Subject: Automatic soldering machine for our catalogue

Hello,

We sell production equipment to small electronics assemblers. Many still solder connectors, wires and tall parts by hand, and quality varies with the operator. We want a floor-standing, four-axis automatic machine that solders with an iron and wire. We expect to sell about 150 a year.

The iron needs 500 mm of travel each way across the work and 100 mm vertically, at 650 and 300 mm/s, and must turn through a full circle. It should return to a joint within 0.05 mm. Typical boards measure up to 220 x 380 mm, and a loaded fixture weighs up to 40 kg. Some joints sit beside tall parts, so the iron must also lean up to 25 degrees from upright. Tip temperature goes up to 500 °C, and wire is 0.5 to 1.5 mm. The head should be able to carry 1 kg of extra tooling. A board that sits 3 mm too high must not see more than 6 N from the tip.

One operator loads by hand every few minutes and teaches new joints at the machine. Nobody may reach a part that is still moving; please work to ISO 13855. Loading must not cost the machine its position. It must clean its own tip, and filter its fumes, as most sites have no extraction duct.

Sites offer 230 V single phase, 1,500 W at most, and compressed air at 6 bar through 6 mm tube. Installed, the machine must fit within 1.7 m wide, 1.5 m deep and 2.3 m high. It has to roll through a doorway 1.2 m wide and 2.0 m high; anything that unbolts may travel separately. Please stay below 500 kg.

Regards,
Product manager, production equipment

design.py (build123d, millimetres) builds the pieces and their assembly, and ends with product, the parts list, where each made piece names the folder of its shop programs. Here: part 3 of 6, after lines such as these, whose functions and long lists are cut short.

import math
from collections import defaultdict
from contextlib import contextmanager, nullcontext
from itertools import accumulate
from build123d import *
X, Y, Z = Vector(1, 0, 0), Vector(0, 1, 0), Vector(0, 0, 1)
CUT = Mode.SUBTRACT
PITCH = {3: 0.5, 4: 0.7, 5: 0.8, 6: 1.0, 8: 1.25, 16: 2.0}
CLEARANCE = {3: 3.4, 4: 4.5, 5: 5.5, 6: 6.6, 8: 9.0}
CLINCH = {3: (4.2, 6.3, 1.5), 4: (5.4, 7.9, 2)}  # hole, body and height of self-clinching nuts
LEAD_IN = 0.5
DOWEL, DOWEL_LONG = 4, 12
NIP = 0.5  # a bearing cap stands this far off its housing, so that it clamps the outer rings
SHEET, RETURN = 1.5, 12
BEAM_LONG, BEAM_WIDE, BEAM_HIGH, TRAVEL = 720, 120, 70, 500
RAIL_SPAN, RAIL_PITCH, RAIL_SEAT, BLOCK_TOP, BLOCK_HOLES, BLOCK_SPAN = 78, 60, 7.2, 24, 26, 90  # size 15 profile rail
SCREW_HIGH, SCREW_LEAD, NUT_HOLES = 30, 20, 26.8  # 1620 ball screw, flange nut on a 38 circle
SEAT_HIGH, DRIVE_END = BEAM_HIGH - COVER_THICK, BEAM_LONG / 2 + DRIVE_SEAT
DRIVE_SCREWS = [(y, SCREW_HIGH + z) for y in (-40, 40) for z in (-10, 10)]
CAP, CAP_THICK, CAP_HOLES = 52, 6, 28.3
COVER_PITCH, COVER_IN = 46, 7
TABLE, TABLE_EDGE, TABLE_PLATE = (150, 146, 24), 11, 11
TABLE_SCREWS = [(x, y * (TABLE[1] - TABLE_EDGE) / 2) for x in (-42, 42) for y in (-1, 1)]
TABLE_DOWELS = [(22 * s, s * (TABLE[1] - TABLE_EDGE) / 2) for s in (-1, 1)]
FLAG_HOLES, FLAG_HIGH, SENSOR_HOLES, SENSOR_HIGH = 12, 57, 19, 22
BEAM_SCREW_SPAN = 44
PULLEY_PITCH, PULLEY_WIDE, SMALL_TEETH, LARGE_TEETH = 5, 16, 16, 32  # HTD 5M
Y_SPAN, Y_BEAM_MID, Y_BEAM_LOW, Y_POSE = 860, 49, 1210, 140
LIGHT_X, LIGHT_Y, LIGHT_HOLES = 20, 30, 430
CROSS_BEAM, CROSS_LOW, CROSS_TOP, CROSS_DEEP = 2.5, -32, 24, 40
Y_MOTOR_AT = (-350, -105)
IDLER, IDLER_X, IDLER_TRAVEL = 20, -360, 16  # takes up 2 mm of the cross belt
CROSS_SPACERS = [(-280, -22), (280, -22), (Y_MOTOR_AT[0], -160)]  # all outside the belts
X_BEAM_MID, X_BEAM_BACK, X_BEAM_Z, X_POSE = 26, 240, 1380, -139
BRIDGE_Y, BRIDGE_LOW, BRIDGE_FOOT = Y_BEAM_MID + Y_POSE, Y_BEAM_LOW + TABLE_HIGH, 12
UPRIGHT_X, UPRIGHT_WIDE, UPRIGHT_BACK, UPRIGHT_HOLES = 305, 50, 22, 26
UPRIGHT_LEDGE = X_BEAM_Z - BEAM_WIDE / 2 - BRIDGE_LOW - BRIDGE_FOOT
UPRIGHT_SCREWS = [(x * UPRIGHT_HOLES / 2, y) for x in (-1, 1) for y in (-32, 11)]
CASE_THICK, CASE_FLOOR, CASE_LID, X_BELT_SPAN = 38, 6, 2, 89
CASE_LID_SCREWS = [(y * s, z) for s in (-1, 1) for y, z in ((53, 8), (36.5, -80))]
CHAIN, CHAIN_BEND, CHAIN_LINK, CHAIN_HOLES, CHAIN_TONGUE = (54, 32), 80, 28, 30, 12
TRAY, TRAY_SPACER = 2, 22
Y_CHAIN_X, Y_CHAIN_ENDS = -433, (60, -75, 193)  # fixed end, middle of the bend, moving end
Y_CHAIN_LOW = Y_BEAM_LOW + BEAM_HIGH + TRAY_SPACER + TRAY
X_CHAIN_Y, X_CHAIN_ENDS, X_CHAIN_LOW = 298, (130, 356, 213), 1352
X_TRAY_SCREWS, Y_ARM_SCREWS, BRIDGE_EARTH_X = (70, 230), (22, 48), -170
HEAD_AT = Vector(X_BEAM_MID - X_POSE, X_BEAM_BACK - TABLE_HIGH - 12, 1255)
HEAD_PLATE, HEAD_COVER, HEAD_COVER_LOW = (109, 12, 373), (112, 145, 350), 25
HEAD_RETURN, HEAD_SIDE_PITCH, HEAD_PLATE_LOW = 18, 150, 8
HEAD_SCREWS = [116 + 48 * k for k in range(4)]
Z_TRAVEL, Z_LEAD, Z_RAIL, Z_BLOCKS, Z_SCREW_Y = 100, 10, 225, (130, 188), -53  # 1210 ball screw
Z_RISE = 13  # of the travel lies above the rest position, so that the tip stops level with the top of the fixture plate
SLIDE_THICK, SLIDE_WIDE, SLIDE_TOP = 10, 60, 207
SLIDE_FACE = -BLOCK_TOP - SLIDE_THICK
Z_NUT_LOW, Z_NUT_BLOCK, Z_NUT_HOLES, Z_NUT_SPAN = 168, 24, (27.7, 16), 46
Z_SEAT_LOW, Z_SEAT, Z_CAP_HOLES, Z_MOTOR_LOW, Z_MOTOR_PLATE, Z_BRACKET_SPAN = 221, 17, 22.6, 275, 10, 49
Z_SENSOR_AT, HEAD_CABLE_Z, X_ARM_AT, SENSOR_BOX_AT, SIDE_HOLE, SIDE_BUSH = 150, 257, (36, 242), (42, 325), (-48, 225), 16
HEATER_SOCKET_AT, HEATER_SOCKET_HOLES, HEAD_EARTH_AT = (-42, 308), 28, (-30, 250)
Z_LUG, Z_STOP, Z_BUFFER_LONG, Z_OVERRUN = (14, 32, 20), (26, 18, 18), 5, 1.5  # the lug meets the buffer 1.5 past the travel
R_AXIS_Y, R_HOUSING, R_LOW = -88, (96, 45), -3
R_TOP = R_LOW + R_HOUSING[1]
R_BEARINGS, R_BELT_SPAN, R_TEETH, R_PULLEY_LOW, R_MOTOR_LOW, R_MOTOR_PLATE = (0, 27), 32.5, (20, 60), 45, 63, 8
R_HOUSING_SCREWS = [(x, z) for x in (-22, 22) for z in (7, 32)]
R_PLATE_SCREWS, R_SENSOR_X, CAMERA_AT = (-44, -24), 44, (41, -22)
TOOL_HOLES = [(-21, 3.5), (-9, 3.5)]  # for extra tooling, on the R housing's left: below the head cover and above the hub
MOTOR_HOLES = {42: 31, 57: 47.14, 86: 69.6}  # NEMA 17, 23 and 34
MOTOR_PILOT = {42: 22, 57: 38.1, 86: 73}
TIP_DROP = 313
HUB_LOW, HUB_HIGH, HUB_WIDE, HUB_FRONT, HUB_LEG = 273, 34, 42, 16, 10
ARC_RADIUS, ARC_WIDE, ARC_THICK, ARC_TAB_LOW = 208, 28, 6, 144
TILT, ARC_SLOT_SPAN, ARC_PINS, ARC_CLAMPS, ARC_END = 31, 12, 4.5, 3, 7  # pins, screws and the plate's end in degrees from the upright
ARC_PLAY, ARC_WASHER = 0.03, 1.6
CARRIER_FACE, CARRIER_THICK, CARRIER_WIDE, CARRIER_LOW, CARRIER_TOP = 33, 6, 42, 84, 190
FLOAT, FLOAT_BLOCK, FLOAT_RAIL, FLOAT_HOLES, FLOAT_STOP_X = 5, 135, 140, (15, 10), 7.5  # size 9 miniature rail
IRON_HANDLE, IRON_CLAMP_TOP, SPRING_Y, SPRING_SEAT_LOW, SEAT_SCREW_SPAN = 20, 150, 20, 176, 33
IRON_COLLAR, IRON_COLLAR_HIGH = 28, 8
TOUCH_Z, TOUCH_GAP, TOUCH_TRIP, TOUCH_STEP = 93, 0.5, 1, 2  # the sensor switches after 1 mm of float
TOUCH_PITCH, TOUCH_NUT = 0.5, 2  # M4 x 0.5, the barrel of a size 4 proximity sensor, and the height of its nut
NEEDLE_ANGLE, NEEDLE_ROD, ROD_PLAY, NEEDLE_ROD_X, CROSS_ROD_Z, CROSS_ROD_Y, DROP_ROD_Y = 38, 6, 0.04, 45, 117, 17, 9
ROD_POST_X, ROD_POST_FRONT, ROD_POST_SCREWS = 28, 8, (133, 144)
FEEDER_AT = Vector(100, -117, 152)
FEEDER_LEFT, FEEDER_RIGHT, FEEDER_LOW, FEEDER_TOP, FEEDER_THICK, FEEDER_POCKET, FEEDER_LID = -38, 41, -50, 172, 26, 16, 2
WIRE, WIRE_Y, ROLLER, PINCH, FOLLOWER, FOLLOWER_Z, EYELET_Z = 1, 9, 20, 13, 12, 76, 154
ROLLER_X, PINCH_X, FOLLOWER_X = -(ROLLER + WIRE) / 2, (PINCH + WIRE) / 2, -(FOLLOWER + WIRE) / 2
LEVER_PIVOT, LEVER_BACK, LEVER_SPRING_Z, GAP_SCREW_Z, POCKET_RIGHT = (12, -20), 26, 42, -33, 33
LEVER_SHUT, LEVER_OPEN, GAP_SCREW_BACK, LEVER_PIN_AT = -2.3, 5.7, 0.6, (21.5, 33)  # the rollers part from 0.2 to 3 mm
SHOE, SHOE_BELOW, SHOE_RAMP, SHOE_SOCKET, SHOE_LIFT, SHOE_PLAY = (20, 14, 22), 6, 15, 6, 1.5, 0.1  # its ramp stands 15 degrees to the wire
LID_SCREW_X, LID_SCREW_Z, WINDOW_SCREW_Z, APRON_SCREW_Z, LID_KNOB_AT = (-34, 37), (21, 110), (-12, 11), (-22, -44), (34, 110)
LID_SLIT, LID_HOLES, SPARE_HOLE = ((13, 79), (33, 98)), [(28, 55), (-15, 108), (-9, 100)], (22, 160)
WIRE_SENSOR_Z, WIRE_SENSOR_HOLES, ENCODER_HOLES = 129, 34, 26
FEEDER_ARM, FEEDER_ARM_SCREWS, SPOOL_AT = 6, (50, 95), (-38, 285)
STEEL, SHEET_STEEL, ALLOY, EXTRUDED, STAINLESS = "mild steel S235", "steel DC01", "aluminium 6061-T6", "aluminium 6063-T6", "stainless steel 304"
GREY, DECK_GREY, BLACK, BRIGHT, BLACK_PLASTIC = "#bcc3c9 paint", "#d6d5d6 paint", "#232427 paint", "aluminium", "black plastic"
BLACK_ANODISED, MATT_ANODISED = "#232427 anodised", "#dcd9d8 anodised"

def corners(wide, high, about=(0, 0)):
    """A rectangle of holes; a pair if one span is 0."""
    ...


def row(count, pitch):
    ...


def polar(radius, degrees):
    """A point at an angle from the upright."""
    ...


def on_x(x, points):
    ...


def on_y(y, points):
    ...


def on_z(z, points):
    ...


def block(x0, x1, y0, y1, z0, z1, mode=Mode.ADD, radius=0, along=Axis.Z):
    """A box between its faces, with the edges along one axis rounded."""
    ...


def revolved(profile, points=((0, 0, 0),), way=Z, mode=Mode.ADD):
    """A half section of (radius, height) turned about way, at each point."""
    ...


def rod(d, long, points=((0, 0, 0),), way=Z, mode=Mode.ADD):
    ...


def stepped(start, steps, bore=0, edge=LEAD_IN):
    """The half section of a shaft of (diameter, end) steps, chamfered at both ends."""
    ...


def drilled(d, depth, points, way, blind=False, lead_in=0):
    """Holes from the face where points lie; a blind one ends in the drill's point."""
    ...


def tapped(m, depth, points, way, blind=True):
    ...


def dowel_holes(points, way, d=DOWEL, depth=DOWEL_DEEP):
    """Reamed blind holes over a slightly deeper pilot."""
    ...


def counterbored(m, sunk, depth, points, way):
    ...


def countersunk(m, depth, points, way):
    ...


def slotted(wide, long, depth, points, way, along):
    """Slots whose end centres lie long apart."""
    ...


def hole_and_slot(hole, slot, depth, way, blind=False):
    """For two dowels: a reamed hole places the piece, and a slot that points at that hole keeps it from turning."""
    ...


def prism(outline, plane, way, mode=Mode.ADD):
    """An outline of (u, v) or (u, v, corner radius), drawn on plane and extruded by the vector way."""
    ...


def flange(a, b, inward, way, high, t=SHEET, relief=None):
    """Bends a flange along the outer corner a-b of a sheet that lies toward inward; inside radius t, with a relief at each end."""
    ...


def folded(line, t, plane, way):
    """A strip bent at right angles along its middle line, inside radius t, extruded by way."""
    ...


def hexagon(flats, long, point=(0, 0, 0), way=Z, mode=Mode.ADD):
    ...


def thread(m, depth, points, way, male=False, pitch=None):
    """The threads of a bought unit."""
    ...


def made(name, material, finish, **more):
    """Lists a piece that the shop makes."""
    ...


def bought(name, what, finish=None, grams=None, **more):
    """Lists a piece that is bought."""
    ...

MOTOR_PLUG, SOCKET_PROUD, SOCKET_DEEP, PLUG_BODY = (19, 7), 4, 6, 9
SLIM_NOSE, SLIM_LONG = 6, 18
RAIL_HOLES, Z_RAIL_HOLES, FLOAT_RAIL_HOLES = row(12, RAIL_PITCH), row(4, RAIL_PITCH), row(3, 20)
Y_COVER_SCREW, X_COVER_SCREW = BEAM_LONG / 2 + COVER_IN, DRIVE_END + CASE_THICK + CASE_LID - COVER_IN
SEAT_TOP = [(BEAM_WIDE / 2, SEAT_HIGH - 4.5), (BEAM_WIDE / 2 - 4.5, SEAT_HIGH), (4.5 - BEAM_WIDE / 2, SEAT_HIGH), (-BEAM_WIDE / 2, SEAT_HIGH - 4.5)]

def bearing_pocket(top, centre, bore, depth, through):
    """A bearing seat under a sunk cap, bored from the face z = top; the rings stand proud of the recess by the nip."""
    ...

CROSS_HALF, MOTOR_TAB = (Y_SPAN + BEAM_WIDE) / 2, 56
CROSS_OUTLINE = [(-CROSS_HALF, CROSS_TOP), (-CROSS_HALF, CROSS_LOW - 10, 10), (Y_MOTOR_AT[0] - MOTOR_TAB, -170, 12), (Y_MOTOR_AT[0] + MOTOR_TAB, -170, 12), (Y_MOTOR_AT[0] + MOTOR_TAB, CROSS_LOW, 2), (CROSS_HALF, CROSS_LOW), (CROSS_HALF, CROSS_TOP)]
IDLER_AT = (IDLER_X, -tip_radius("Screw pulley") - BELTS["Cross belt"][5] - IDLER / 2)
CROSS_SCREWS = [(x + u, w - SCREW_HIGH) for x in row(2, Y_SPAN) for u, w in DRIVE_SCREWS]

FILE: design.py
@made("Cross beam", SHEET_STEEL, BLACK)
def make_cross_beam():
    """Ties the Y beams, carries their motor and covers their belts, but for its ends; y = 0 is level with the screws, and z = 0 is its front."""
    t = CROSS_BEAM
    with BuildPart() as channel:
        prism(CROSS_OUTLINE, Plane.XY, -Z * t)
        flange((-CROSS_HALF, CROSS_TOP, 0), (CROSS_HALF, CROSS_TOP, 0), -Y, -Z, CROSS_DEEP + 2, t)
        flange((Y_MOTOR_AT[0] + MOTOR_TAB + 6, CROSS_LOW, 0), (CROSS_HALF, CROSS_LOW, 0), Y, -Z, CROSS_DEEP + 2, t, relief=t)
        drilled(24, t, [(x, 0, 0) for x in row(2, Y_SPAN)], -Z)
        drilled(CLEARANCE[5], t, on_z(0, CROSS_SCREWS), -Z)
        drilled(CLEARANCE[4], t, on_z(0, CROSS_SPACERS), -Z)
        slotted(CLEARANCE[6], IDLER_TRAVEL, t, [(IDLER_X, IDLER_AT[1] + IDLER_TRAVEL / 2, 0)], -Z, Y)
        slotted(MOTOR_PILOT[86] + 1, 4, t, [(*Y_MOTOR_AT, 0)], -Z, Y)
        slotted(CLEARANCE[6], 4, t, on_z(0, corners(MOTOR_HOLES[86], MOTOR_HOLES[86], Y_MOTOR_AT)), -Z, Y)
    return channel.part


@made("Cross beam lid", SHEET_STEEL, BLACK)
def make_cross_beam_lid():
    with BuildPart() as lid:
        prism([(*p, 2)[:3] for p in CROSS_OUTLINE], Plane.XY, -Z * SHEET)
        drilled(CLEARANCE[4], SHEET, on_z(0, CROSS_SPACERS), -Z)
    return lid.part


BELT_IDLER = "plain belt idler 20 x 14 on ball bearings, with stand-off pin tapped M6"


@bought("Idler pin", BELT_IDLER, "steel", 20, threads=thread(6, 13, [(0, 0, 0)], Z))
def make_idler_pin():
    with BuildPart() as pin:
        revolved(stepped(0, [(14, 18.45), (8, 32.55), (12, 34.5)]))
        drilled(6, 13, [(0, 0, 0)], Z)
    return pin.part


@bought("Idler roller", BELT_IDLER, "aluminium", 12)
def make_idler_roller():
    with BuildPart() as roller:
        revolved(stepped(18.5, [(IDLER, 32.5)], bore=8.04))
    return roller.part


LIGHT_TONGUE = [(-7, -14), (7, -14), (7, -12), (10, -12), (10, -10), (-10, -10), (-10, -12), (-7, -12)]
LIGHT = "bar light 24 V 8 W"


@bought("Light bar", LIGHT, BLACK, 210)
def make_light_bar():
    with BuildPart() as bar:
        block(-12, 12, -200, 200, -14, 0)
        block(-8, 8, -LIGHT_HOLES / 2 - 8, LIGHT_HOLES / 2 + 8, -2, 0)
        drilled(CLEARANCE[4], 2, [(0, y, 0) for y in row(2, LIGHT_HOLES)], -Z)
        prism(LIGHT_TONGUE, Plane.XZ.offset(190), Y * 380, CUT)
    return bar.part


@bought("Light diffuser", LIGHT, "#ffffff plastic", 50)
def make_light_diffuser():
    with BuildPart() as diffuser:
        prism([(-12, -14), (12, -14), (12, -30, 11), (-12, -30, 11)], Plane.XZ.offset(190), Y * 380)
        prism(LIGHT_TONGUE, Plane.XZ.offset(190), Y * 380)
    return diffuser.part


FOOT_DOWELS = [(-v, u, BRIDGE_FOOT) for u, v in TABLE_DOWELS]


def bridge_foot(side):
    """About the middle of its table; side is 1 on the right."""
    upright = (side * (UPRIGHT_X - Y_SPAN / 2), X_BEAM_BACK - BRIDGE_Y)
    x, y, inner = side * TABLE[1] / 2, TABLE[0] / 2 - 1, upright[0] - side * UPRIGHT_WIDE / 2
    with BuildPart() as foot:
        prism([(x, -y, 4), (x, y, 4), (inner, y, 4), (inner, 0, 4), (-x, 0, 9), (-x, -y, 4)], Plane.XY, Z * BRIDGE_FOOT)
        counterbored(5, 5.5, BRIDGE_FOOT, [(-v, u, BRIDGE_FOOT) for u, v in TABLE_SCREWS], -Z)
        hole_and_slot(*FOOT_DOWELS, BRIDGE_FOOT, -Z)
        drilled(CLEARANCE[6], BRIDGE_FOOT, [(upright[0] + x, upright[1] + y, 0) for x, y in UPRIGHT_SCREWS], Z)
    return foot.part


@made("Left bridge foot", ALLOY, BLACK_ANODISED)
def make_left_bridge_foot():
    return bridge_foot(-1)


@made("Right bridge foot", ALLOY, BLACK_ANODISED)
def make_right_bridge_foot():
    return bridge_foot(1)


UPRIGHT_MID = UPRIGHT_LEDGE + BEAM_WIDE / 2


@made("Bridge upright", ALLOY, BLACK_ANODISED)
def make_bridge_upright():
    """The X beam lies on its ledge and against its face y = 0."""
    ledge, top = UPRIGHT_LEDGE, UPRIGHT_MID + 36
    outline = [(-45, 0), (UPRIGHT_BACK, 0), (UPRIGHT_BACK, top, 6), (0, top), (0, ledge - 8, 7), (-16, ledge - 8, 7), (-16, ledge), (-45, ledge)]
    with BuildPart() as upright:
        prism(outline, Plane.YZ.offset(-UPRIGHT_WIDE / 2), X * UPRIGHT_WIDE)
        tapped(6, 15, on_z(0, UPRIGHT_SCREWS), Z)
        drilled(CLEARANCE[6], UPRIGHT_BACK, on_y(UPRIGHT_BACK, corners(UPRIGHT_HOLES, BEAM_SCREW_SPAN, (0, UPRIGHT_MID))), -Y)
    return upright.part


X_MOTOR_AT = (0, SCREW_HIGH - X_BELT_SPAN)
CASE_OUTLINE = [(-BEAM_WIDE / 2, 0, 3), (-42, 0, 8), (-42, -96, 8), (42, -96, 8), (42, 0, 8), (BEAM_WIDE / 2, 0, 3), *SEAT_TOP]
X_PULLEY = CASE_FLOOR + 1


@made("Belt case", ALLOY, BLACK_ANODISED)
def make_belt_case():
    """Bears on the drive seat at z = 0, and carries the X motor behind the beam."""
    with BuildPart() as case:
        prism(CASE_OUTLINE, Plane.XY, Z * CASE_THICK)
        block(-31, 31, -91, 51, CASE_FLOOR, CASE_THICK, CUT, radius=7)
        drilled(24, CASE_FLOOR, [(0, SCREW_HIGH, 0)], Z)
        slotted(MOTOR_PILOT[57] + 1, 3, CASE_FLOOR, [(*X_MOTOR_AT, 0)], Z, Y)
        slotted(CLEARANCE[4], 3, CASE_FLOOR, on_z(0, corners(MOTOR_HOLES[57], MOTOR_HOLES[57], X_MOTOR_AT)), Z, Y)
        counterbored(5, CASE_THICK - 20, CASE_THICK, on_z(CASE_THICK, DRIVE_SCREWS), -Z)
        tapped(4, 8, on_z(CASE_THICK, CASE_LID_SCREWS), -Z)
        tapped(4, 8, [(x, SEAT_HIGH, X_COVER_SCREW - DRIVE_END) for x in row(3, COVER_PITCH)], -Y)
        tapped(4, 7, [(-BEAM_WIDE / 2, y, CASE_THICK / 2) for y in Y_ARM_SCREWS], X)
        for x, y in ((BEAM_WIDE / 2, SCREW_HIGH), (42, X_MOTOR_AT[1])):
            drilled(6, x - 31, [(x, y, X_PULLEY + PULLEY_WIDE / 2)], -X)
    return case.part


@made("Belt case lid", "aluminium 5052-H32", BLACK_ANODISED)
def make_belt_case_lid():
    with BuildPart() as lid:
        prism(CASE_OUTLINE, Plane.XY, Z * CASE_LID)
        drilled(CLEARANCE[4], CASE_LID, on_z(0, CASE_LID_SCREWS), Z)
    return lid.part


@bought("Chain end", "end link with bracket for drag chain 26 x 44, bend radius 80", BLACK_PLASTIC, 22, material="PA6-GF30")
def make_chain_end():
    """The chain leaves it toward +x; its tongue lies on z = 0."""
    half, high = CHAIN[0] / 2, CHAIN[1]
    with BuildPart() as link:
        prism([(0, 0), (CHAIN_LINK, 0, 12), (CHAIN_LINK, high, 12), (0, high, 4)], Plane.XZ.offset(half), Y * 2 * half)
        block(0, CHAIN_LINK, 5 - half, half - 5, 3, high - 3, CUT)
        block(-2 * CHAIN_TONGUE, 0, -half, half, 0, 3)
        drilled(CLEARANCE[4], 3, on_z(0, corners(0, CHAIN_HOLES, (-CHAIN_TONGUE, 0))), Z)
    return link.part


Y_TRAY_SCREWS = [(x, Y_BEAM_MID + y) for x in (-Y_SPAN / 2, -Y_SPAN / 2 - COVER_PITCH) for y in (-Y_COVER_SCREW, Y_COVER_SCREW)]


@made("Y tray", SHEET_STEEL, BLACK)
def make_y_tray():
    """About the middle of the left Y beam, with its floor on z = 0."""
    half = Y_COVER_SCREW + 9
    with BuildPart() as tray:
        folded([(-57, 16), (-57, TRAY / 2), (28.5, TRAY / 2), (28.5, 13)], TRAY, Plane.XZ.offset(half), Y * 2 * half)
        drilled(CLEARANCE[4], TRAY, [(x + Y_SPAN / 2, y - Y_BEAM_MID, 0) for x, y in Y_TRAY_SCREWS], Z)
        drilled(CLINCH[4][0], TRAY, [(Y_CHAIN_X + Y_SPAN / 2 + x, Y_CHAIN_ENDS[0] + CHAIN_TONGUE - Y_BEAM_MID, 0) for x in row(2, CHAIN_HOLES)], Z)
    return tray.part


Y_ARM_AT = Vector(X_BEAM_MID - DRIVE_END - CASE_THICK / 2, X_BEAM_BACK, X_BEAM_Z + BEAM_WIDE / 2)


@made("Y chain arm", SHEET_STEEL, BLACK)
def make_y_chain_arm():
    rise, chain = Y_CHAIN_LOW + 2 * CHAIN_BEND - Y_ARM_AT.Z, Y_CHAIN_X - Y_ARM_AT.X
    with BuildPart() as arm:
        folded([(10, TRAY / 2), (-16, TRAY / 2), (-16, rise - TRAY / 2), (chain - CHAIN[0] / 2, rise - TRAY / 2)], TRAY, Plane.XZ.offset(58), Y * 46)
        drilled(CLEARANCE[4], TRAY, [(0, -y, 0) for y in Y_ARM_SCREWS], Z)
        drilled(CLINCH[4][0], TRAY, [(chain + x, Y_CHAIN_ENDS[2] + CHAIN_TONGUE - X_BEAM_BACK, rise) for x in row(2, CHAIN_HOLES)], -Z)
    return arm.part


@made("X tray", SHEET_STEEL, BLACK)
def make_x_tray():
    """Hangs on the back of the X beam, which is y = 0; its floor's top is z = 0."""
    near, far, clear = X_TRAY_SCREWS[0] - 20, X_TRAY_SCREWS[1] + 20, X_CHAIN_Y - X_BEAM_BACK - CHAIN[0] / 2 - 1
    back, end = clear + CHAIN[0] + 9, X_CHAIN_ENDS[1] + 64
    with BuildPart() as tray:
        prism([(near, 0), (far + 12, 0), (far + 12, clear, 4), (end, clear, 3), (end, back), (near, back)], Plane.XY, -Z * TRAY)
        flange((near, 0, -TRAY), (far + 12, 0, -TRAY), Y, Z, X_BEAM_Z - X_CHAIN_LOW + 14, TRAY)
        flange((near, back, -TRAY), (end, back, -TRAY), -Y, Z, 16, TRAY)
        drilled(CLEARANCE[4], TRAY, [(x, 0, X_BEAM_Z - X_CHAIN_LOW) for x in X_TRAY_SCREWS], Y)
        drilled(CLINCH[4][0], TRAY, [(X_CHAIN_ENDS[0] - CHAIN_TONGUE, X_CHAIN_Y - X_BEAM_BACK + y, 0) for y in row(2, CHAIN_HOLES)], -Z)
    return tray.part


X_ARM_SCREWS = corners(20, 0, X_ARM_AT)


@made("X chain arm", SHEET_STEEL, BLACK)
def make_x_chain_arm():
    top, chain = X_CHAIN_LOW + 2 * CHAIN_BEND - HEAD_AT.Z, X_CHAIN_Y - HEAD_AT.Y
    line = [(HEAD_PLATE[1] + TRAY / 2, X_ARM_AT[1] - 10), (HEAD_PLATE[1] + TRAY / 2, top - TRAY / 2), (chain + CHAIN[0] / 2, top - TRAY / 2)]
    with BuildPart() as arm:
        folded(line, TRAY, Plane.YZ.offset(X_ARM_AT[0] - 18), X * 36)
        drilled(CLEARANCE[4], TRAY, on_y(HEAD_PLATE[1], X_ARM_SCREWS), Y)
        drilled(CLINCH[4][0], TRAY, [(X_CHAIN_ENDS[2] - CHAIN_TONGUE - HEAD_AT.X, chain + y, top) for y in row(2, CHAIN_HOLES)], -Z)
    return arm.part


# ---------------------------------------------------------------- head: Z and R

HEAD_TABLE_Z = X_BEAM_Z - HEAD_AT.Z
HEAD_TABLE_SCREWS = [(-u, HEAD_TABLE_Z - v) for u, v in TABLE_SCREWS]
HEAD_DOWELS = [(-u, 0, HEAD_TABLE_Z - v) for u, v in TABLE_DOWELS]
Z_SEAT_SCREWS = corners(Z_BRACKET_SPAN, 0, (0, Z_SEAT_LOW + (Z_SEAT - NIP) / 2))
Z_MOTOR_SCREWS = corners(Z_BRACKET_SPAN, 0, (0, Z_MOTOR_LOW + Z_MOTOR_PLATE / 2))
Z_BLOCK_SCREWS = [p for z in Z_BLOCKS for p in corners(BLOCK_HOLES, BLOCK_HOLES, (0, z))]
Z_NUT_SCREWS = corners(Z_NUT_SPAN, 0, (0, Z_NUT_LOW + Z_NUT_BLOCK / 2))
Z_SENSOR_X, Z_LUG_LOW = (SLIDE_WIDE + SHEET) / 2, SLIDE_TOP - Z_LUG[2]
Z_LUG_SCREWS = [(-BLOCK_TOP - SLIDE_THICK / 2, Z_LUG_LOW + Z_LUG[2] / 2 + z) for z in row(2, 10)]
Z_BUFFER_AT = Vector(-(SLIDE_WIDE + Z_LUG[0]) / 2, -Z_STOP[1] / 2, Z_LUG_LOW + Z_RISE - Z_TRAVEL - Z_OVERRUN - Z_BUFFER_LONG)
Z_STOP_SCREWS = corners(15, 0, (Z_BUFFER_AT.X, Z_BUFFER_AT.Z - Z_STOP[2] + 6))
Z_RAIL_MID, Z_FLAG_AT = HEAD_PLATE_LOW + Z_RAIL / 2, Z_SENSOR_AT - Z_RISE
HEATER_SOCKET_SCREWS = corners(0, HEATER_SOCKET_HOLES, HEATER_SOCKET_AT)
SENSOR_BOX_SCREWS = corners(0, 66, SENSOR_BOX_AT)

@made("Head plate", ALLOY, BRIGHT)
def make_head_plate():
    half, thick, high = HEAD_PLATE[0] / 2, HEAD_PLATE[1], HEAD_PLATE[2]
    with BuildPart() as plate:
        block(-half, half, 0, thick, HEAD_PLATE_LOW, high)
        counterbored(5, 5.5, thick, on_y(0, HEAD_TABLE_SCREWS), Y)
        hole_and_slot(*HEAD_DOWELS, thick, Y)
        counterbored(5, 5.5, thick, on_y(thick, Z_SEAT_SCREWS + Z_MOTOR_SCREWS), -Y)
        tapped(4, thick, on_y(0, [*[(0, Z_RAIL_MID + z) for z in Z_RAIL_HOLES], *Z_STOP_SCREWS, *X_ARM_SCREWS, HEAD_EARTH_AT]), Y, blind=False)
        tapped(3, 6, on_y(0, corners(0, SENSOR_HOLES, (Z_SENSOR_X, Z_SENSOR_AT))), Y)
        tapped(3, 6, on_y(0, SENSOR_BOX_SCREWS + HEATER_SOCKET_SCREWS), Y)
        drilled(32, thick, [(0, 0, HEAD_CABLE_Z)], Y)
        for s in (-1, 1):
            tapped(4, 10, [(s * half, thick / 2, z) for z in HEAD_SCREWS], X * -s)
    return plate.part


HEAD_COVER_SCREWS = [(HEAD_COVER[1] - HEAD_PLATE[1] / 2, z - HEAD_COVER_LOW) for z in HEAD_SCREWS]
HEAD_SIDE_SCREWS = [(HEAD_RETURN - 7, HEAD_COVER[2] / 2 + z) for z in row(3, HEAD_SIDE_PITCH)]


@made("Head cover", "aluminium 5052-H32", "#e4e3dc paint")
def make_head_cover():
    """Front, top and left side; its front is y = 0, and its foot z = 0."""
    half, deep, high, gap = HEAD_COVER[0] / 2, HEAD_COVER[1], HEAD_COVER[2], 2.5 * SHEET
    right = half - SHEET
    with BuildPart() as cover:
        block(-half, right, 0, SHEET, 0, high)
        flange((gap - half, 0, high), (right - gap, 0, high), -Z, Y, deep)
        flange((-half, 0, 0), (-half, 0, high - gap), X, Y, deep)
        flange((right, 0, 0), (right, 0, high - gap), -X, Y, HEAD_RETURN)
        drilled(CLEARANCE[4], SHEET, on_x(-half, HEAD_COVER_SCREWS), X)
        drilled(CLINCH[3][0], SHEET, on_x(right, HEAD_SIDE_SCREWS), -X)
        drilled(10.2, SHEET, [(x, 40, high) for x in AIR_PORTS], -Z)
    return cover.part


@made("Head side", "aluminium 5052-H32", "#e4e3dc paint")
def make_head_side():  # a piece of its own, as the brake can't fold so deep a channel
    deep, high = HEAD_COVER[1:]
    with BuildPart() as side:
        block(0, SHEET, SHEET, deep, 0, high, radius=1, along=Axis.X)
        drilled(CLEARANCE[4], SHEET, on_x(0, HEAD_COVER_SCREWS), X)
        drilled(CLEARANCE[3], SHEET, on_x(0, HEAD_SIDE_SCREWS), X)
        drilled(SIDE_BUSH + 0.5, SHEET, [(0, SIDE_HOLE[0] + deep - HEAD_PLATE[1], SIDE_HOLE[1] - HEAD_COVER_LOW)], X)
    return side.part


@bought("Sensor box", "five-way sensor distributor 24 V with keyed M8 sockets", "#d8b52a plastic", 35)
def make_sensor_box():
    with BuildPart() as case:
        block(-10, 10, -3, 0, -38, 38, radius=3, along=Axis.Y)
        block(-10, 10, -16, -3, -28, 28, radius=2, along=Axis.Y)
        rod(8, 6, on_y(-16, [(0, z) for z in row(5, 11)]), -Y)
        drilled(CLEARANCE[3], 3, on_y(0, corners(0, 66)), -Y)
    return case.part


HEATER_SOCKET_DEEP = 14


@bought("Heater socket", "keyed push-pull socket in a flanged case, 5 poles, 5 A", BLACK_PLASTIC, 10)
def make_heater_socket():
    with BuildPart() as case:
        block(-8, 8, -3, 0, -19, 19, radius=3, along=Axis.Y)
        block(-8, 8, -HEATER_SOCKET_DEEP, -3, -9, 9, radius=2, along=Axis.Y)
        drilled(SLIM_NOSE, SOCKET_DEEP, [(0, -HEATER_SOCKET_DEEP, 0)], Y)
        drilled(CLEARANCE[3], 3, on_y(0, corners(0, HEATER_SOCKET_HOLES)), -Y)
    return case.part


AIR_PORTS = (29, 43)


@bought("Air port", "bulkhead push-in fitting for 4 mm tube", "chrome", 9, threads=thread(10, 10, [(0, 0, 0)], -Z, male=True, pitch=1))
def make_air_port():  # a spare way into the head, with no tube on it
    with BuildPart() as fitting:
        revolved(stepped(-10, [(10, 0), (9, 16), (10, 19)], bore=4))
        hexagon(11, 6)
        drilled(4, 6, [(0, 0, 0)], Z)
    return fitting.part


@bought("Air port nut", "lock nut M10 x 1, 11 across flats", "nickel brass", 0.9, threads=thread(10, 3, [(0, 0, 0)], Z, pitch=1))
def make_air_port_nut():
    with BuildPart() as nut:
        hexagon(11.5, 3)
        drilled(10, 3, [(0, 0, 0)], Z)
    return nut.part


CAMERA_SCREWS = corners(0, 14, CAMERA_AT)
R_PLATE_Z = R_MOTOR_LOW + R_MOTOR_PLATE / 2


@made("Z slide", ALLOY, BRIGHT)
def make_z_slide():
    """Its back, which lies on the guide blocks, is y = 0."""
    half, wide, shoulder, tab = SLIDE_WIDE / 2, 52, R_MOTOR_LOW + R_MOTOR_PLATE + 4, CAMERA_AT[0] - 8
    outline = [(-wide, R_LOW), (tab, R_LOW, 7), (tab, -36, 3), (wide - 3, -36, 3), (wide - 3, shoulder, 4), (half, shoulder, 7), (half, SLIDE_TOP, 3), (-half, SLIDE_TOP, 3), (-half, shoulder, 7), (-wide, shoulder, 3)]
    with BuildPart() as slide:
        prism(outline, Plane.XZ, -Y * SLIDE_THICK)
        counterbored(4, 5.5, SLIDE_THICK, on_y(-SLIDE_THICK, Z_BLOCK_SCREWS), Y)
        tapped(4, SLIDE_THICK, on_y(-SLIDE_THICK, Z_NUT_SCREWS), Y, blind=False)
        drilled(CLEARANCE[5], SLIDE_THICK, on_y(0, R_HOUSING_SCREWS), -Y)
        drilled(CLEARANCE[3], SLIDE_THICK, on_y(0, CAMERA_SCREWS), -Y)
        tapped(4, 7.5, [(-half, y + BLOCK_TOP, z) for y, z in Z_LUG_SCREWS], X)
        slotted(CLEARANCE[4], 2, SLIDE_THICK, [(x, 0, R_PLATE_Z) for x in R_PLATE_SCREWS], -Y, X)
        tapped(3, 6, [(half, -SLIDE_THICK / 2, Z_FLAG_AT + z) for z in row(2, FLAG_HOLES)], -X)
    return slide.part


@made("Z stop lug", ALLOY, BRIGHT)
def make_z_stop_lug():
    """Lies on the slide's edge at x = 0, and comes down square on the buffer."""
    wide, deep, _ = Z_LUG
    with BuildPart() as lug:
        block(-wide, 0, SLIDE_FACE, SLIDE_FACE + deep, Z_LUG_LOW, SLIDE_TOP)
        counterbored(4, 4.5, wide, on_x(-wide, Z_LUG_SCREWS), X)
    return lug.part


@made("Z stop", ALLOY, BRIGHT)
def make_z_stop():
    """Lies on the head plate, about the foot of its buffer."""
    wide, deep, high = Z_STOP
    with BuildPart() as stop:
        block(-wide / 2, wide / 2, -deep / 2, deep / 2, -high, 0)
        tapped(4, 8, [(0, 0, 0)], -Z)
        counterbored(4, 6, deep, [(x - Z_BUFFER_AT.X, -deep / 2, z - Z_BUFFER_AT.Z) for x, z in Z_STOP_SCREWS], Y)
    return stop.part


Z_NUT_DEEP = SLIDE_FACE - Z_SCREW_Y


@made("Z nut block", ALLOY, BRIGHT)
def make_z_nut_block():
    with BuildPart() as holder:
        block(-29, 29, -17, Z_NUT_DEEP, 0, Z_NUT_BLOCK)
        drilled(24, Z_NUT_BLOCK, [(0, 0, 0)], Z, lead_in=LEAD_IN)
        tapped(4, 9, on_z(0, corners(*Z_NUT_HOLES)), Z)
        drilled(CLEARANCE[4], 17 + Z_NUT_DEEP, [(x, -17, Z_NUT_BLOCK / 2) for x in row(2, Z_NUT_SPAN)], Y)
    return holder.part


def z_bracket(thick, front):
    """A plate about the Z screw that stands out from the head plate."""
    prism([(-30, -Z_SCREW_Y), (-30, -front, 4), (30, -front, 4), (30, -Z_SCREW_Y)], Plane.XY, Z * thick)
    tapped(5, 12, [(x, -Z_SCREW_Y, thick / 2) for x in row(2, Z_BRACKET_SPAN)], -Y)


@made("Z bearing seat", ALLOY, BRIGHT)
def make_z_bearing_seat():
    top = Z_SEAT - NIP
    with BuildPart() as seat:
        z_bracket(top, 22)
        block(-19, 19, 23, 70, 0, top, CUT, radius=7)  # it bridges the rail and the upper block
        drilled(22, 14 - NIP, [(0, 0, top)], -Z, lead_in=LEAD_IN)
        drilled(18, top, [(0, 0, 0)], Z)
        tapped(3, 7, on_z(top, corners(Z_CAP_HOLES, Z_CAP_HOLES)), -Z)
    return seat.part


@made("Z bearing cap", ALLOY, BRIGHT)
def make_z_bearing_cap():
    with BuildPart() as cap:
        revolved(stepped(0, [(42, 4)], bore=18))
        countersunk(3, 4, on_z(4, corners(Z_CAP_HOLES, Z_CAP_HOLES)), -Z)
    return cap.part


@made("Z motor plate", ALLOY, BRIGHT)
def make_z_motor_plate():
    with BuildPart() as plate:
        z_bracket(Z_MOTOR_PLATE, 30)
        drilled(MOTOR_PILOT[57], Z_MOTOR_PLATE, [(0, 0, Z_MOTOR_PLATE)], -Z, lead_in=LEAD_IN)
        tapped(4, Z_MOTOR_PLATE, on_z(Z_MOTOR_PLATE, corners(MOTOR_HOLES[57], MOTOR_HOLES[57])), -Z, blind=False)
    return plate.part


R_REACH = SLIDE_FACE - R_AXIS_Y


@made("R housing", ALLOY, BRIGHT)
def make_r_housing():
    half = R_HOUSING[0] / 2
    with BuildPart() as housing:
        prism([(-half, -30, 4), (half + 1, -30, 4), (half + 1, 18, 4), (29, 18, 8), (29, R_REACH), (-29, R_REACH), (-29, 0, 8), (-half, 0, 4)], Plane.XY.offset(R_LOW), Z * R_HOUSING[1])
        bearing_pocket(R_TOP, (0, 0), 32, R_TOP - CAP_THICK, 27)
        tapped(3, 6, on_z(R_TOP, corners(0, SENSOR_HOLES, (R_SENSOR_X, 0))), -Z)
        tapped(5, 12, on_y(R_REACH, R_HOUSING_SCREWS), -Y)
        tapped(5, 12, on_x(-half, TOOL_HOLES), X)
    return housing.part


R_SHAFT_LOW, R_SHAFT_TOP, R_VANE_LOW = HUB_LOW - TIP_DROP, 63, R_PULLEY_LOW + 10
R_BORE, R_THREAD, R_FLAT, R_VANE = 9, 7, 6.5, 28


@made("R shaft", "stainless steel 303", "stainless steel", threads=thread(15, R_THREAD, [(0, 0, R_SHAFT_TOP)], -Z, male=True, pitch=1))
def make_r_shaft():
    with BuildPart() as shaft:
        revolved(stepped(R_SHAFT_LOW, [(14.98, R_SHAFT_LOW + HUB_HIGH), (20, 0), (15.01, R_BEARINGS[1] + 9), (15, R_SHAFT_TOP)], bore=R_BORE))
        block(-5, 5, -8, -R_FLAT, R_SHAFT_LOW, R_SHAFT_LOW + HUB_HIGH - 4, CUT)
        block(-5, 5, -8, -R_FLAT, R_PULLEY_LOW, R_SHAFT_TOP, CUT)  # for the pulley's screw and the vane
    return shaft.part


R_SPACER_LONG = R_BEARINGS[1] - 9


@made("R spacer", "steel C45", "steel")
def make_r_spacer():
    """Between the outer rings; ground to length together with the sleeve."""
    with BuildPart() as spacer:
        revolved(stepped(0, [(31.8, R_SPACER_LONG)], bore=27, edge=0.3))
    return spacer.part


@made("R sleeve", "steel C45", "steel")
def make_r_sleeve():
    """Between the inner rings: it takes the nut's force past the balls."""
    with BuildPart() as sleeve:
        revolved(stepped(0, [(20, R_SPACER_LONG)], bore=15.1, edge=0.3))
    return sleeve.part


@made("R collar", ALLOY, BRIGHT)
def make_r_collar():
    with BuildPart() as collar:
        revolved(stepped(0, [(20, R_PULLEY_LOW - R_BEARINGS[1] - 9)], bore=15.1, edge=0.3))
    return collar.part


@made("R vane", STAINLESS, "stainless steel")
def make_r_vane():
    """A half disc on the shaft's flat: the sensor is dark on one side of R = 0 and clear on the other, so it tells the way home."""
    with BuildPart() as vane:
        with BuildSketch():
            Circle(R_VANE)
            Rectangle(2 * R_VANE, R_VANE, align=(Align.CENTER, Align.MAX), mode=CUT)
            Circle(13)
            Circle(7.6, mode=CUT)
            with Locations((0, -R_FLAT - 0.1)):
                Rectangle(10, 3, align=(Align.CENTER, Align.MAX))
        extrude(amount=SHEET)
    return vane.part


@made("R motor plate", ALLOY, BRIGHT)
def make_r_motor_plate():
    with BuildPart() as plate:
        prism([(-21, R_REACH), (-21, -21, 3), (21, -21, 3), (21, R_REACH)], Plane.XY, Z * R_MOTOR_PLATE)
        drilled(MOTOR_PILOT[42], R_MOTOR_PLATE, [(0, 0, 0)], Z, lead_in=LEAD_IN)
        counterbored(3, 3.5, R_MOTOR_PLATE, on_z(0, corners(MOTOR_HOLES[42], MOTOR_HOLES[42])), Z)
        tapped(4, 10, [(x + R_BELT_SPAN, R_REACH, R_MOTOR_PLATE / 2) for x in R_PLATE_SCREWS], -Y)
    return plate.part


CAMERA_SOCKET = Vector(5, 12, 15)


@bought("Camera", "29 mm industrial camera with lens and ring light, 24 V 3 W", "#26222e paint", 130, threads=thread(3, 6, on_y(0, corners(0, 14)), Y))
def make_camera():
    with BuildPart() as camera:
        block(-14.5, 14.5, 0, 29, -15, 15, radius=2)
        revolved(stepped(15, [(26, 20), (30, 34), (27, 40), (36, 48)]), [(0, 14.5, 0)], -Z)
        rod(20, 3, [(0, 14.5, -48)], mode=CUT)
        drilled(3, 6, on_y(0, corners(0, 14)), Y)
        drilled(SLIM_NOSE, SOCKET_DEEP, [CAMERA_SOCKET], -Z)
    return camera.part


# ---------------------------------------------------------------- iron and needle

ARC_FACE = CARRIER_FACE + CARRIER_THICK
ARC_BACK, GUIDE_RADIUS, CLAMP_RADIUS = ARC_FACE + ARC_THICK, ARC_RADIUS - ARC_SLOT_SPAN / 2, ARC_RADIUS + ARC_SLOT_SPAN / 2
ARC_DOWELS = [polar(GUIDE_RADIUS, angle) for angle in (-ARC_PINS, ARC_PINS)]
ARC_SCREWS = [polar(CLAMP_RADIUS, angle) for angle in (-ARC_CLAMPS, ARC_CLAMPS)]
TAB_SCREWS, TAB_PINS = corners(30, 0, (0, 168)), corners(30, 0, (0, 152))
HUB_SET_SCREWS = (HUB_LOW + 8, HUB_LOW + 22)


@made("Hub", ALLOY, BRIGHT)
def make_hub():
    """Bore and pin holes lie in one piece, so the arc's centre lies on the R axis."""
    back, foot, top = ARC_BACK + HUB_LEG, ARC_RADIUS - ARC_WIDE / 2, HUB_LOW + HUB_HIGH
    outline = [(-HUB_FRONT, HUB_LOW, 2), (ARC_BACK, HUB_LOW, 8), (ARC_BACK, foot), (back, foot, 2), (back, top, 5), (-HUB_FRONT, top, 2)]
    with BuildPart() as hub:
        prism(outline, Plane.YZ.offset(-HUB_WIDE / 2), X * HUB_WIDE)
        drilled(15, HUB_HIGH, [(0, 0, top)], -Z, lead_in=LEAD_IN)
        tapped(5, HUB_FRONT - 5, [(0, -HUB_FRONT, z) for z in HUB_SET_SCREWS], Y, blind=False)
        tapped(6, HUB_LEG, on_y(ARC_BACK, ARC_SCREWS), Y, blind=False)
        dowel_holes(on_y(ARC_BACK, ARC_DOWELS), Y)
    return hub.part


@made("Arc plate", ALLOY, BRIGHT)
def make_arc_plate():
    """Pinned to the carrier. Both slots are centred on the tip: the inner one runs on the hub's two pins, and the outer one takes the clamp screws."""
    half, inner, outer = CARRIER_WIDE / 2, ARC_RADIUS - ARC_WIDE / 2, ARC_RADIUS + ARC_WIDE / 2
    with BuildPart() as plate:
        with BuildSketch(Plane.XZ) as face:
            with BuildLine():
                root, end = (half, math.sqrt(inner ** 2 - half ** 2)), TILT + ARC_END
                RadiusArc(root, polar(inner, end), inner)
                Line(polar(inner, end), polar(outer, end))
                RadiusArc(polar(outer, end), polar(outer, -ARC_END), -outer)
                Polyline(polar(outer, -ARC_END), (-half, half / math.tan(math.radians(ARC_END))), (-half, ARC_TAB_LOW), (half, ARC_TAB_LOW), root)
            make_face()
            fillet(face.vertices().sort_by_distance((*root, 0))[0], 7)
            for radius, wide, spread in ((GUIDE_RADIUS, DOWEL + ARC_PLAY, ARC_PINS), (CLAMP_RADIUS, CLEARANCE[6], ARC_CLAMPS + 0.5)):
                SlotArc(Edge.make_three_point_arc(*[polar(radius, a) for a in (-spread, TILT / 2, TILT + spread)]), wide, mode=CUT)
        extrude(amount=-ARC_THICK)
        drilled(CLEARANCE[4], ARC_THICK, on_y(0, TAB_SCREWS), Y)
        drilled(3, ARC_THICK, on_y(0, TAB_PINS), Y)
    return plate.part


@bought("Washer M6", "ISO7089 M6")
def make_washer_m6():
    with BuildPart() as washer:
        revolved(stepped(0, [(12, ARC_WASHER)], bore=6.4, edge=0))
    return washer.part


FLOAT_STOPS = [(FLOAT_STOP_X, FLOAT_BLOCK - 16), (FLOAT_STOP_X, FLOAT_BLOCK + 16 + FLOAT)]
SPRING_SEAT_SCREWS = corners(SEAT_SCREW_SPAN, 0, (0, (SPRING_SEAT_LOW + CARRIER_TOP) / 2))


@made("Iron carrier", ALLOY, BRIGHT)
def make_iron_carrier():
    half = CARRIER_WIDE / 2
    with BuildPart() as carrier:
        block(-half, half, 0, CARRIER_THICK, CARRIER_LOW, CARRIER_TOP, radius=4, along=Axis.Y)
        tapped(4, CARRIER_THICK, on_y(0, [*TAB_SCREWS, (0, TOUCH_Z)]), Y, blind=False)
        tapped(3, CARRIER_THICK, on_y(0, [(0, FLOAT_RAIL + z) for z in FLOAT_RAIL_HOLES] + SPRING_SEAT_SCREWS), Y, blind=False)
        drilled(3, CARRIER_THICK, on_y(0, FLOAT_STOPS + TAB_PINS), Y)
    return carrier.part


CLAMP_BACK, CLAMP_WALL, CLAMP_RING = CARRIER_FACE - 10, 6, 22
CLAMP_FACE, CLAMP_EAR_LOW, COLLAR_LOW = CLAMP_BACK - CLAMP_WALL, CROSS_ROD_Z + 10, CARRIER_LOW + CLAMP_RING
CLAMP_SCREWS = corners(*FLOAT_HOLES, (0, FLOAT_BLOCK))


@made("Iron clamp", ALLOY, BLACK_ANODISED)
def make_iron_clamp():
    """Its ear carries the needle holder, which so floats with the tip; the step in its back passes the touch sensor."""
    ear = ROD_POST_X + 8
    outline = [(-15, CARRIER_LOW), (15, CARRIER_LOW), (15, CLAMP_EAR_LOW, 7), (ear, CLAMP_EAR_LOW, 2), (ear, IRON_CLAMP_TOP, 2), (-15, IRON_CLAMP_TOP)]
    with BuildPart() as clamp:
        prism(outline, Plane.XZ.offset(-CLAMP_FACE), Y * CLAMP_WALL)
        block(-15, 15, -17, CLAMP_FACE, CARRIER_LOW, COLLAR_LOW)
        block(-15, 15, CLAMP_BACK - TOUCH_STEP, CLAMP_BACK, CARRIER_LOW, TOUCH_Z - TOUCH_TRIP, CUT)
        drilled(IRON_HANDLE, CLAMP_RING, [(0, 0, COLLAR_LOW)], -Z, lead_in=LEAD_IN)
        counterbored(3, 3, CLAMP_WALL, on_y(CLAMP_FACE, CLAMP_SCREWS), Y)
        tapped(4, CLAMP_WALL, [(ROD_POST_X, CLAMP_FACE, z) for z in ROD_POST_SCREWS], Y, blind=False)
        tapped(5, 9, [(0, -17, CARRIER_LOW + CLAMP_RING / 2)], Y, blind=False)
        dowel_holes([(0, SPRING_Y, IRON_CLAMP_TOP)], -Z, 3, 6.5)
    return clamp.part


@made("Iron collar", ALLOY, BLACK_ANODISED)
def make_iron_collar():
    """Stays on the handle and rests on the clamp, so the iron goes back to one depth."""
    with BuildPart() as collar:
        revolved(stepped(0, [(IRON_COLLAR, IRON_COLLAR_HIGH)], bore=IRON_HANDLE + 0.05))
        tapped(4, 6, [(-IRON_COLLAR / 2, 0, IRON_COLLAR_HIGH / 2)], X, blind=False)
    return collar.part


SPRING_POCKET = 5


@made("Spring seat", ALLOY, BRIGHT)
def make_spring_seat():
    half = CARRIER_WIDE / 2
    with BuildPart() as seat:
        block(-half, half, SPRING_Y - 5, CARRIER_FACE, SPRING_SEAT_LOW, CARRIER_TOP)
        drilled(6, SPRING_POCKET, [(0, SPRING_Y, SPRING_SEAT_LOW)], Z)
        counterbored(3, 3.2, CARRIER_FACE - SPRING_Y + 5, on_y(SPRING_Y - 5, SPRING_SEAT_SCREWS), Y)
    return seat.part


FLOAT_SPRING = dict(wire=0.5, outer=5.5, active_coils=20, free_length=33, fitted_length=SPRING_SEAT_LOW + SPRING_POCKET - IRON_CLAMP_TOP)
PINCH_SPRING = dict(wire=0.6, outer=6, active_coils=6, free_length=18, fitted_length=13)  # 6 N, and 19 N on the wire
SHOE_SPRING = dict(wire=0.4, outer=6, active_coils=10, free_length=24, fitted_length=POCKET_RIGHT - SHOE[0] + SHOE_SOCKET - WIRE / 2)  # 0.7 N


def coil(spring):
    with BuildPart() as tube:
        revolved(stepped(0, [(spring["outer"], spring["fitted_length"])], bore=spring["outer"] - 2 * spring["wire"], edge=0))
    return tube.part


@made("Float spring", STAINLESS, "stainless steel")
def make_float_spring():
    return coil(FLOAT_SPRING)


TOUCH_SENSOR = "inductive proximity sensor M4 x 0.5, 24 V, 1 mm range on any metal, on while covered"


@bought("Touch sensor", TOUCH_SENSOR, "stainless steel", 5, threads=thread(4, 34, [(0, 0, 0)], Z, male=True, pitch=TOUCH_PITCH))
def make_touch_sensor():
    with BuildPart() as sensor:
        revolved(stepped(0, [(4, 36)], edge=0.3))
    return sensor.part


@bought("Touch sensor nut", "thin lock nut M4 x 0.5", "stainless steel", 0.5, threads=thread(4, TOUCH_NUT, [(0, 0, 0)], Z, pitch=TOUCH_PITCH))
def make_touch_sensor_nut():
    return make_nut(4, 7, TOUCH_NUT)


IRON, IRON_TOP = "soldering iron 150 W with thermocouple, 20 mm handle with keyed socket", 166


@bought("Iron handle", IRON, "#2d2a36 plastic", 70, material="bakelite")
def make_iron_handle():
    with BuildPart() as handle:
        revolved(stepped(68, [(16, 76), (IRON_HANDLE - 0.04, IRON_TOP - 10), (12, IRON_TOP)]))
        drilled(SLIM_NOSE, SOCKET_DEEP, [(0, 0, IRON_TOP)], -Z)
    return handle.part


@bought("Iron heater", IRON, "stainless steel", 30)
def make_iron_heater():
    with BuildPart() as barrel:
        revolved(stepped(33, [(10, 48), (13, 68)]))
    return barrel.part


@bought("Iron tip", IRON, "chrome", 8)
def make_iron_tip():
    with BuildPart() as tip:
        revolved([(0, 0), (0.6, 0), (3.5, 10), (3.5, 33), (0, 33)])
    return tip.part


@made("Rod post", ALLOY, BRIGHT)
def make_rod_post():
    """Lies on the front of the clamp's ear."""
    with BuildPart() as post:
        block(ROD_POST_X - 8, ROD_POST_X + 8, ROD_POST_FRONT, CLAMP_FACE, CROSS_ROD_Z - 9, IRON_CLAMP_TOP)
        block(ROD_POST_X - 8, ROD_POST_X + 8, CLAMP_FACE, CROSS_ROD_Y + 8, CROSS_ROD_Z - 9, CROSS_ROD_Z + 7)
        drilled(NEEDLE_ROD, 16, [(ROD_POST_X + 8, CROSS_ROD_Y, CROSS_ROD_Z)], -X)
        tapped(4, 8, [(ROD_POST_X, ROD_POST_FRONT, CROSS_ROD_Z)], Y, blind=False)
        drilled(CLEARANCE[4], CLAMP_FACE - ROD_POST_FRONT, [(ROD_POST_X, ROD_POST_FRONT, z) for z in ROD_POST_SCREWS], Y)
    return post.part


CROSS_ROD_START, DROP_ROD_LOW = ROD_POST_X - 8, 42


@made("Cross rod", "stainless steel 303", "stainless steel")
def make_cross_rod():
    with BuildPart() as shaft:
        revolved(stepped(0, [(NEEDLE_ROD - ROD_PLAY, 58)]))
    return shaft.part


@made("Drop rod", "stainless steel 303", "stainless steel")
def make_drop_rod():
    with BuildPart() as shaft:
        revolved(stepped(0, [(NEEDLE_ROD - ROD_PLAY, CROSS_ROD_Z + 12 - DROP_ROD_LOW)]))
    return shaft.part


@made("Cross clamp", ALLOY, BRIGHT)
def make_cross_clamp():
    """About the drop rod, at the height of the cross rod."""
    offset = CROSS_ROD_Y - DROP_ROD_Y
    with BuildPart() as clamp:
        block(-8, 8, -9, offset + 7, -9, 9)
        drilled(NEEDLE_ROD, 18, [(0, 0, 9)], -Z)
        drilled(NEEDLE_ROD, 16, [(8, offset, 0)], -X)
        tapped(4, 8, [(0, -9, 0)], Y, blind=False)
        tapped(4, 8, [(0, offset, 9)], -Z, blind=False)
    return clamp.part


NEEDLE_WAY = X.rotate(Axis.Y, -NEEDLE_ANGLE)
NEEDLE_HELD = NEEDLE_WAY * (NEEDLE_ROD_X / NEEDLE_WAY.X)


@made("Needle clamp", ALLOY, BRIGHT)
def make_needle_clamp():
    """About the middle of the needle's bore."""
    top, back, socket, across = 26, DROP_ROD_Y + 8, DROP_ROD_LOW - NEEDLE_HELD.Z, NEEDLE_WAY.cross(Y)
    boss = [(p.X, p.Z) for p in (NEEDLE_WAY * u + across * v for u, v in ((-8, 7), (-8, -7), (8, -7), (8, 7)))]
    with BuildPart() as clamp:
        prism([*boss[:3], (6, top, 2), (-6, top, 2)], Plane.XZ.offset(-back), -Y * (back - 4))
        prism(boss, Plane.XZ.offset(-4), -Y * 12)
        drilled(NEEDLE_ROD, 16, [NEEDLE_WAY * 8], -NEEDLE_WAY)
        dowel_holes([(0, DROP_ROD_Y, top)], -Z, NEEDLE_ROD, top - socket)
        tapped(4, 7, [(0, -8, 0)], Y, blind=False)
        tapped(4, 7, [(0, back, top - 7)], -Y, blind=False)
    return clamp.part


NEEDLE_START, NEEDLE_END, FITTING_THREAD, FITTING_LONG = 6, 84, 6, 14


@bought("Needle", "solder feed needle with M6 port for 4 mm tube", "stainless steel", 13, threads=thread(6, FITTING_THREAD, [(0, 0, NEEDLE_END)], -Z))
def make_needle():  # the size for 1 mm wire; needle and tube are changed with the wire
    head, port = NEEDLE_END - 12, NEEDLE_END - FITTING_THREAD
    outside = [(0.7, NEEDLE_START), (1.2, NEEDLE_START), (1.2, 26), (2.98, 36), (2.98, head), (4.5, head + 1.5), (4.5, NEEDLE_END)]
    with BuildPart() as needle:
        revolved([*outside, (3, NEEDLE_END), (3, port), (2, port), (2, port - 3), (0.7, port - 5)])
    return needle.part


@bought("Tube fitting", "push-in fitting M6 for 4 mm tube, bored through, with toothed collet", "nickel brass", 5, threads=thread(6, FITTING_THREAD - 1, [(0, 0, 0)], -Z, male=True))
def make_tube_fitting():
    with BuildPart() as fitting:
        revolved(stepped(1 - FITTING_THREAD, [(6, 0), (9.5, FITTING_LONG - 3), (6.5, FITTING_LONG - 1.5), (9, FITTING_LONG)], edge=0.3))
        hexagon(10, 5)
        drilled(4, FITTING_LONG + FITTING_THREAD, [(0, 0, FITTING_LONG)], -Z)
    return fitting.part


@bought("Thumb screw", "knurled thumb screw M4 x 12", "stainless steel", 5, threads=thread(4, 12, [(0, 0, 0)], Z, male=True))
def make_thumb_screw():
    """Its tip is the origin."""
    with BuildPart() as screw:
        revolved(stepped(0, [(4, 12), (6, 16), (12, 20)], edge=0.4))
    return screw.part


# ---------------------------------------------------------------- wire feeder

FEEDER_ARM_X = HEAD_COVER[0] / 2
FEED_MOTOR_SCREWS = corners(MOTOR_HOLES[42], MOTOR_HOLES[42], (ROLLER_X, 0))
LID_SCREWS = [(x, z) for x in LID_SCREW_X for z in LID_SCREW_Z][:-1]  # a thumb screw takes the upper right corner
WINDOW_SCREWS = [(x, z) for x in LID_SCREW_X for z in WINDOW_SCREW_Z]
APRON_SCREWS = [(x, z) for x in LID_SCREW_X for z in APRON_SCREW_Z]
ENCODER_SCREWS = corners(ENCODER_HOLES, 0, (FOLLOWER_X - 15 + ENCODER_HOLES / 2, FOLLOWER_Z + 14))
LEVER_Y, POCKET_LOW, SHOE_LOW, OUTLET_LONG = 10, -41, FOLLOWER_Z - SHOE_BELOW, 22


@made("Feeder arm", ALLOY, BRIGHT)
def make_feeder_arm():
    """Lies on the right of the head cover at x = 0."""
    front, low, top = FEEDER_AT.Y, HEAD_SCREWS[2] - 20, SPOOL_AT[1] + 14
    with BuildPart() as arm:
        prism([(front, low, 3), (HEAD_PLATE[1], low, 3), (HEAD_PLATE[1], top - 26, 3), (SPOOL_AT[0] + 10, top, 3), (SPOOL_AT[0] - 14, top, 3), (front, top - 38, 3)], Plane.YZ, X * FEEDER_ARM)
        drilled(CLEARANCE[4], FEEDER_ARM, [(0, HEAD_PLATE[1] / 2, z) for z in HEAD_SCREWS[2:]], X)
        countersunk(4, FEEDER_ARM, [(0, front + FEEDER_THICK - 6, FEEDER_AT.Z + z) for z in FEEDER_ARM_SCREWS], X)
        countersunk(5, FEEDER_ARM, [(0, *SPOOL_AT)], X)
        drilled(SIDE_BUSH, FEEDER_ARM, [(0, *SIDE_HOLE)], X)
    return arm.part


@bought("Lead bush", "push-in cable bush 16 mm", BLACK_PLASTIC, 1, material="PA6")
def make_lead_bush():
    with BuildPart() as bush:
        revolved(stepped(-FEEDER_ARM - SHEET - 1, [(SIDE_BUSH, 0), (SIDE_BUSH + 4, 1.5)], bore=SIDE_BUSH - 2.5, edge=0.3))
    return bush.part


@made("Feeder body", ALLOY, MATT_ANODISED)
def make_feeder_body():
    floor = FEEDER_POCKET
    with BuildPart() as body:
        block(FEEDER_LEFT, FEEDER_RIGHT, 0, FEEDER_THICK, FEEDER_LOW, FEEDER_TOP, radius=5, along=Axis.Y)
        block(-30, POCKET_RIGHT, 0, floor, POCKET_LOW, 58, CUT, radius=4.5, along=Axis.Y)
        block(-33, 36, 0, floor, 118, FEEDER_TOP - 5, CUT, radius=4.5, along=Axis.Y)
        block(-2.5, 2.5, 0, WIRE_Y + 2, 57, 119, CUT)
        block(-FOLLOWER / 2, WIRE / 2 + SHOE[0] + SHOE_LIFT, 0, SHOE[1], SHOE_LOW - SHOE_PLAY, SHOE_LOW + SHOE[2] + SHOE_PLAY, CUT, radius=3, along=Axis.Y)  # the shoe's pocket
        drilled(FOLLOWER + 7, FEEDER_THICK, [(FOLLOWER_X, 0, FOLLOWER_Z)], Y)
        drilled(MOTOR_PILOT[42], FEEDER_THICK - floor, [(ROLLER_X, floor, 0)], Y)
        drilled(10, FEEDER_THICK - floor, [(0, floor, EYELET_Z)], Y)
        drilled(CLEARANCE[4], FEEDER_THICK - floor, [(0, floor, WIRE_SENSOR_Z)], Y)
        counterbored(3, 3.5, FEEDER_THICK - floor, on_y(floor, FEED_MOTOR_SCREWS), Y)
        tapped(4, FEEDER_THICK - floor, on_y(floor, [LEVER_PIVOT, SPARE_HOLE]), Y, blind=False)
        tapped(3, FEEDER_THICK - floor, on_y(floor, corners(WIRE_SENSOR_HOLES, 0, (0, WIRE_SENSOR_Z))), Y, blind=False)
        tapped(3, 6, on_y(0, LID_SCREWS + WINDOW_SCREWS + APRON_SCREWS), Y)
        tapped(4, 12, on_y(0, [LID_KNOB_AT]), Y)
        tapped(3, 6, on_y(FEEDER_THICK, ENCODER_SCREWS), -Y)
        tapped(4, 7, [(FEEDER_LEFT, FEEDER_THICK - 6, z) for z in FEEDER_ARM_SCREWS], X)
        tapped(8, FEEDER_RIGHT - POCKET_RIGHT, [(FEEDER_RIGHT, LEVER_Y, LEVER_SPRING_Z)], -X, blind=False)
        tapped(4, FEEDER_RIGHT - POCKET_RIGHT, [(FEEDER_RIGHT, LEVER_Y, GAP_SCREW_Z)], -X, blind=False)
        tapped(8, POCKET_LOW - FEEDER_LOW, [(0, WIRE_Y, FEEDER_LOW)], Z, blind=False)
        revolved(stepped(0, [(8, 12), (8 - PITCH[8], FEEDER_RIGHT - SHOE[0])], edge=0), [(FEEDER_RIGHT, WIRE_Y, FOLLOWER_Z)], -X, CUT)  # for the shoe's spring
    return body.part


@made("Feed roller", "steel C45", "blackened steel")
def make_feed_roller():
    """Knurled and hardened where it drives the wire."""
    with BuildPart() as roller:
        revolved(stepped(0, [(ROLLER, 14)], bore=5, edge=0.3))
        tapped(3, 9, [(ROLLER / 2, 0, 10.5)], -X, blind=False)
    return roller.part


LEVER_FRONT, LEVER_STEP = 4, WIRE_Y + 3

@made("Pinch lever", "brass C360", "brass")
def make_pinch_lever():
    floor = FEEDER_POCKET - 0.5
    outline = [(17, -38, 2), (LEVER_BACK, -38, 2), (LEVER_BACK, 50, 2), (17, 50, 2), (17, 6, 4.5), (2, 6, 4), (2, -8, 4), (6, -12, 4.5), (6, -27, 4), (17, -27, 4.5)]
    with BuildPart() as lever:
        prism(outline, Plane.XZ.offset(-LEVER_STEP), Y * (floor - LEVER_STEP))
        block(17, LEVER_BACK, LEVER_FRONT, floor, -38, 50, radius=2, along=Axis.Y)
        drilled(5, floor - LEVER_STEP, on_y(LEVER_STEP, [LEVER_PIVOT]), Y)
        tapped(4, floor - LEVER_STEP, [(PINCH_X, LEVER_STEP, 0)], Y, blind=False)
        drilled(6.5, 4, [(LEVER_BACK, LEVER_Y, LEVER_SPRING_Z)], -X)
        drilled(DOWEL, floor - LEVER_FRONT, on_y(LEVER_FRONT, [LEVER_PIN_AT]), Y)
    return lever.part


@bought("Lever pivot", "shoulder screw 5 x 4, M4", "blackened steel", 2, threads=thread(4, 7, [(0, 0, 0)], -Z, male=True))
def make_lever_pivot():
    with BuildPart() as screw:
        revolved(stepped(-7, [(4, 0), (4.96, FEEDER_POCKET - LEVER_STEP + 0.05), (8, 7.5)], edge=0.4))
        hexagon(2.5, 2, (0, 0, 7.5), -Z, CUT)
    return screw.part


@bought("Pinch shim", "shim ring 4 x 6.5 x 0.5", "steel", 0.1)
def make_pinch_shim():
    with BuildPart() as shim:
        revolved(stepped(0, [(6.5, 0.5)], bore=4.1, edge=0))
    return shim.part


@made("Pinch spring", STAINLESS, "stainless steel")
def make_pinch_spring():
    return coil(PINCH_SPRING)


@made("Wire shoe", "acetal (POM)", "white plastic")
def make_wire_shoe():
    """Presses the wire on the wheel of the jam encoder; the wire's end lifts it by the ramp. Its sole is x = 0."""
    long, deep, high = SHOE
    heel, top = 2, high - SHOE_BELOW
    outline = [(0, -SHOE_BELOW, 1), (long, -SHOE_BELOW, 3.5), (long, top, 3.5), ((top - heel) * math.tan(math.radians(SHOE_RAMP)), top, 1), (0, heel, 10)]
    with BuildPart() as shoe:
        prism(outline, Plane.XZ.offset(-SHOE_PLAY), Y * (deep - 2 * SHOE_PLAY))
        drilled(6.5, SHOE_SOCKET, [(long, WIRE_Y, 0)], -X)
    return shoe.part
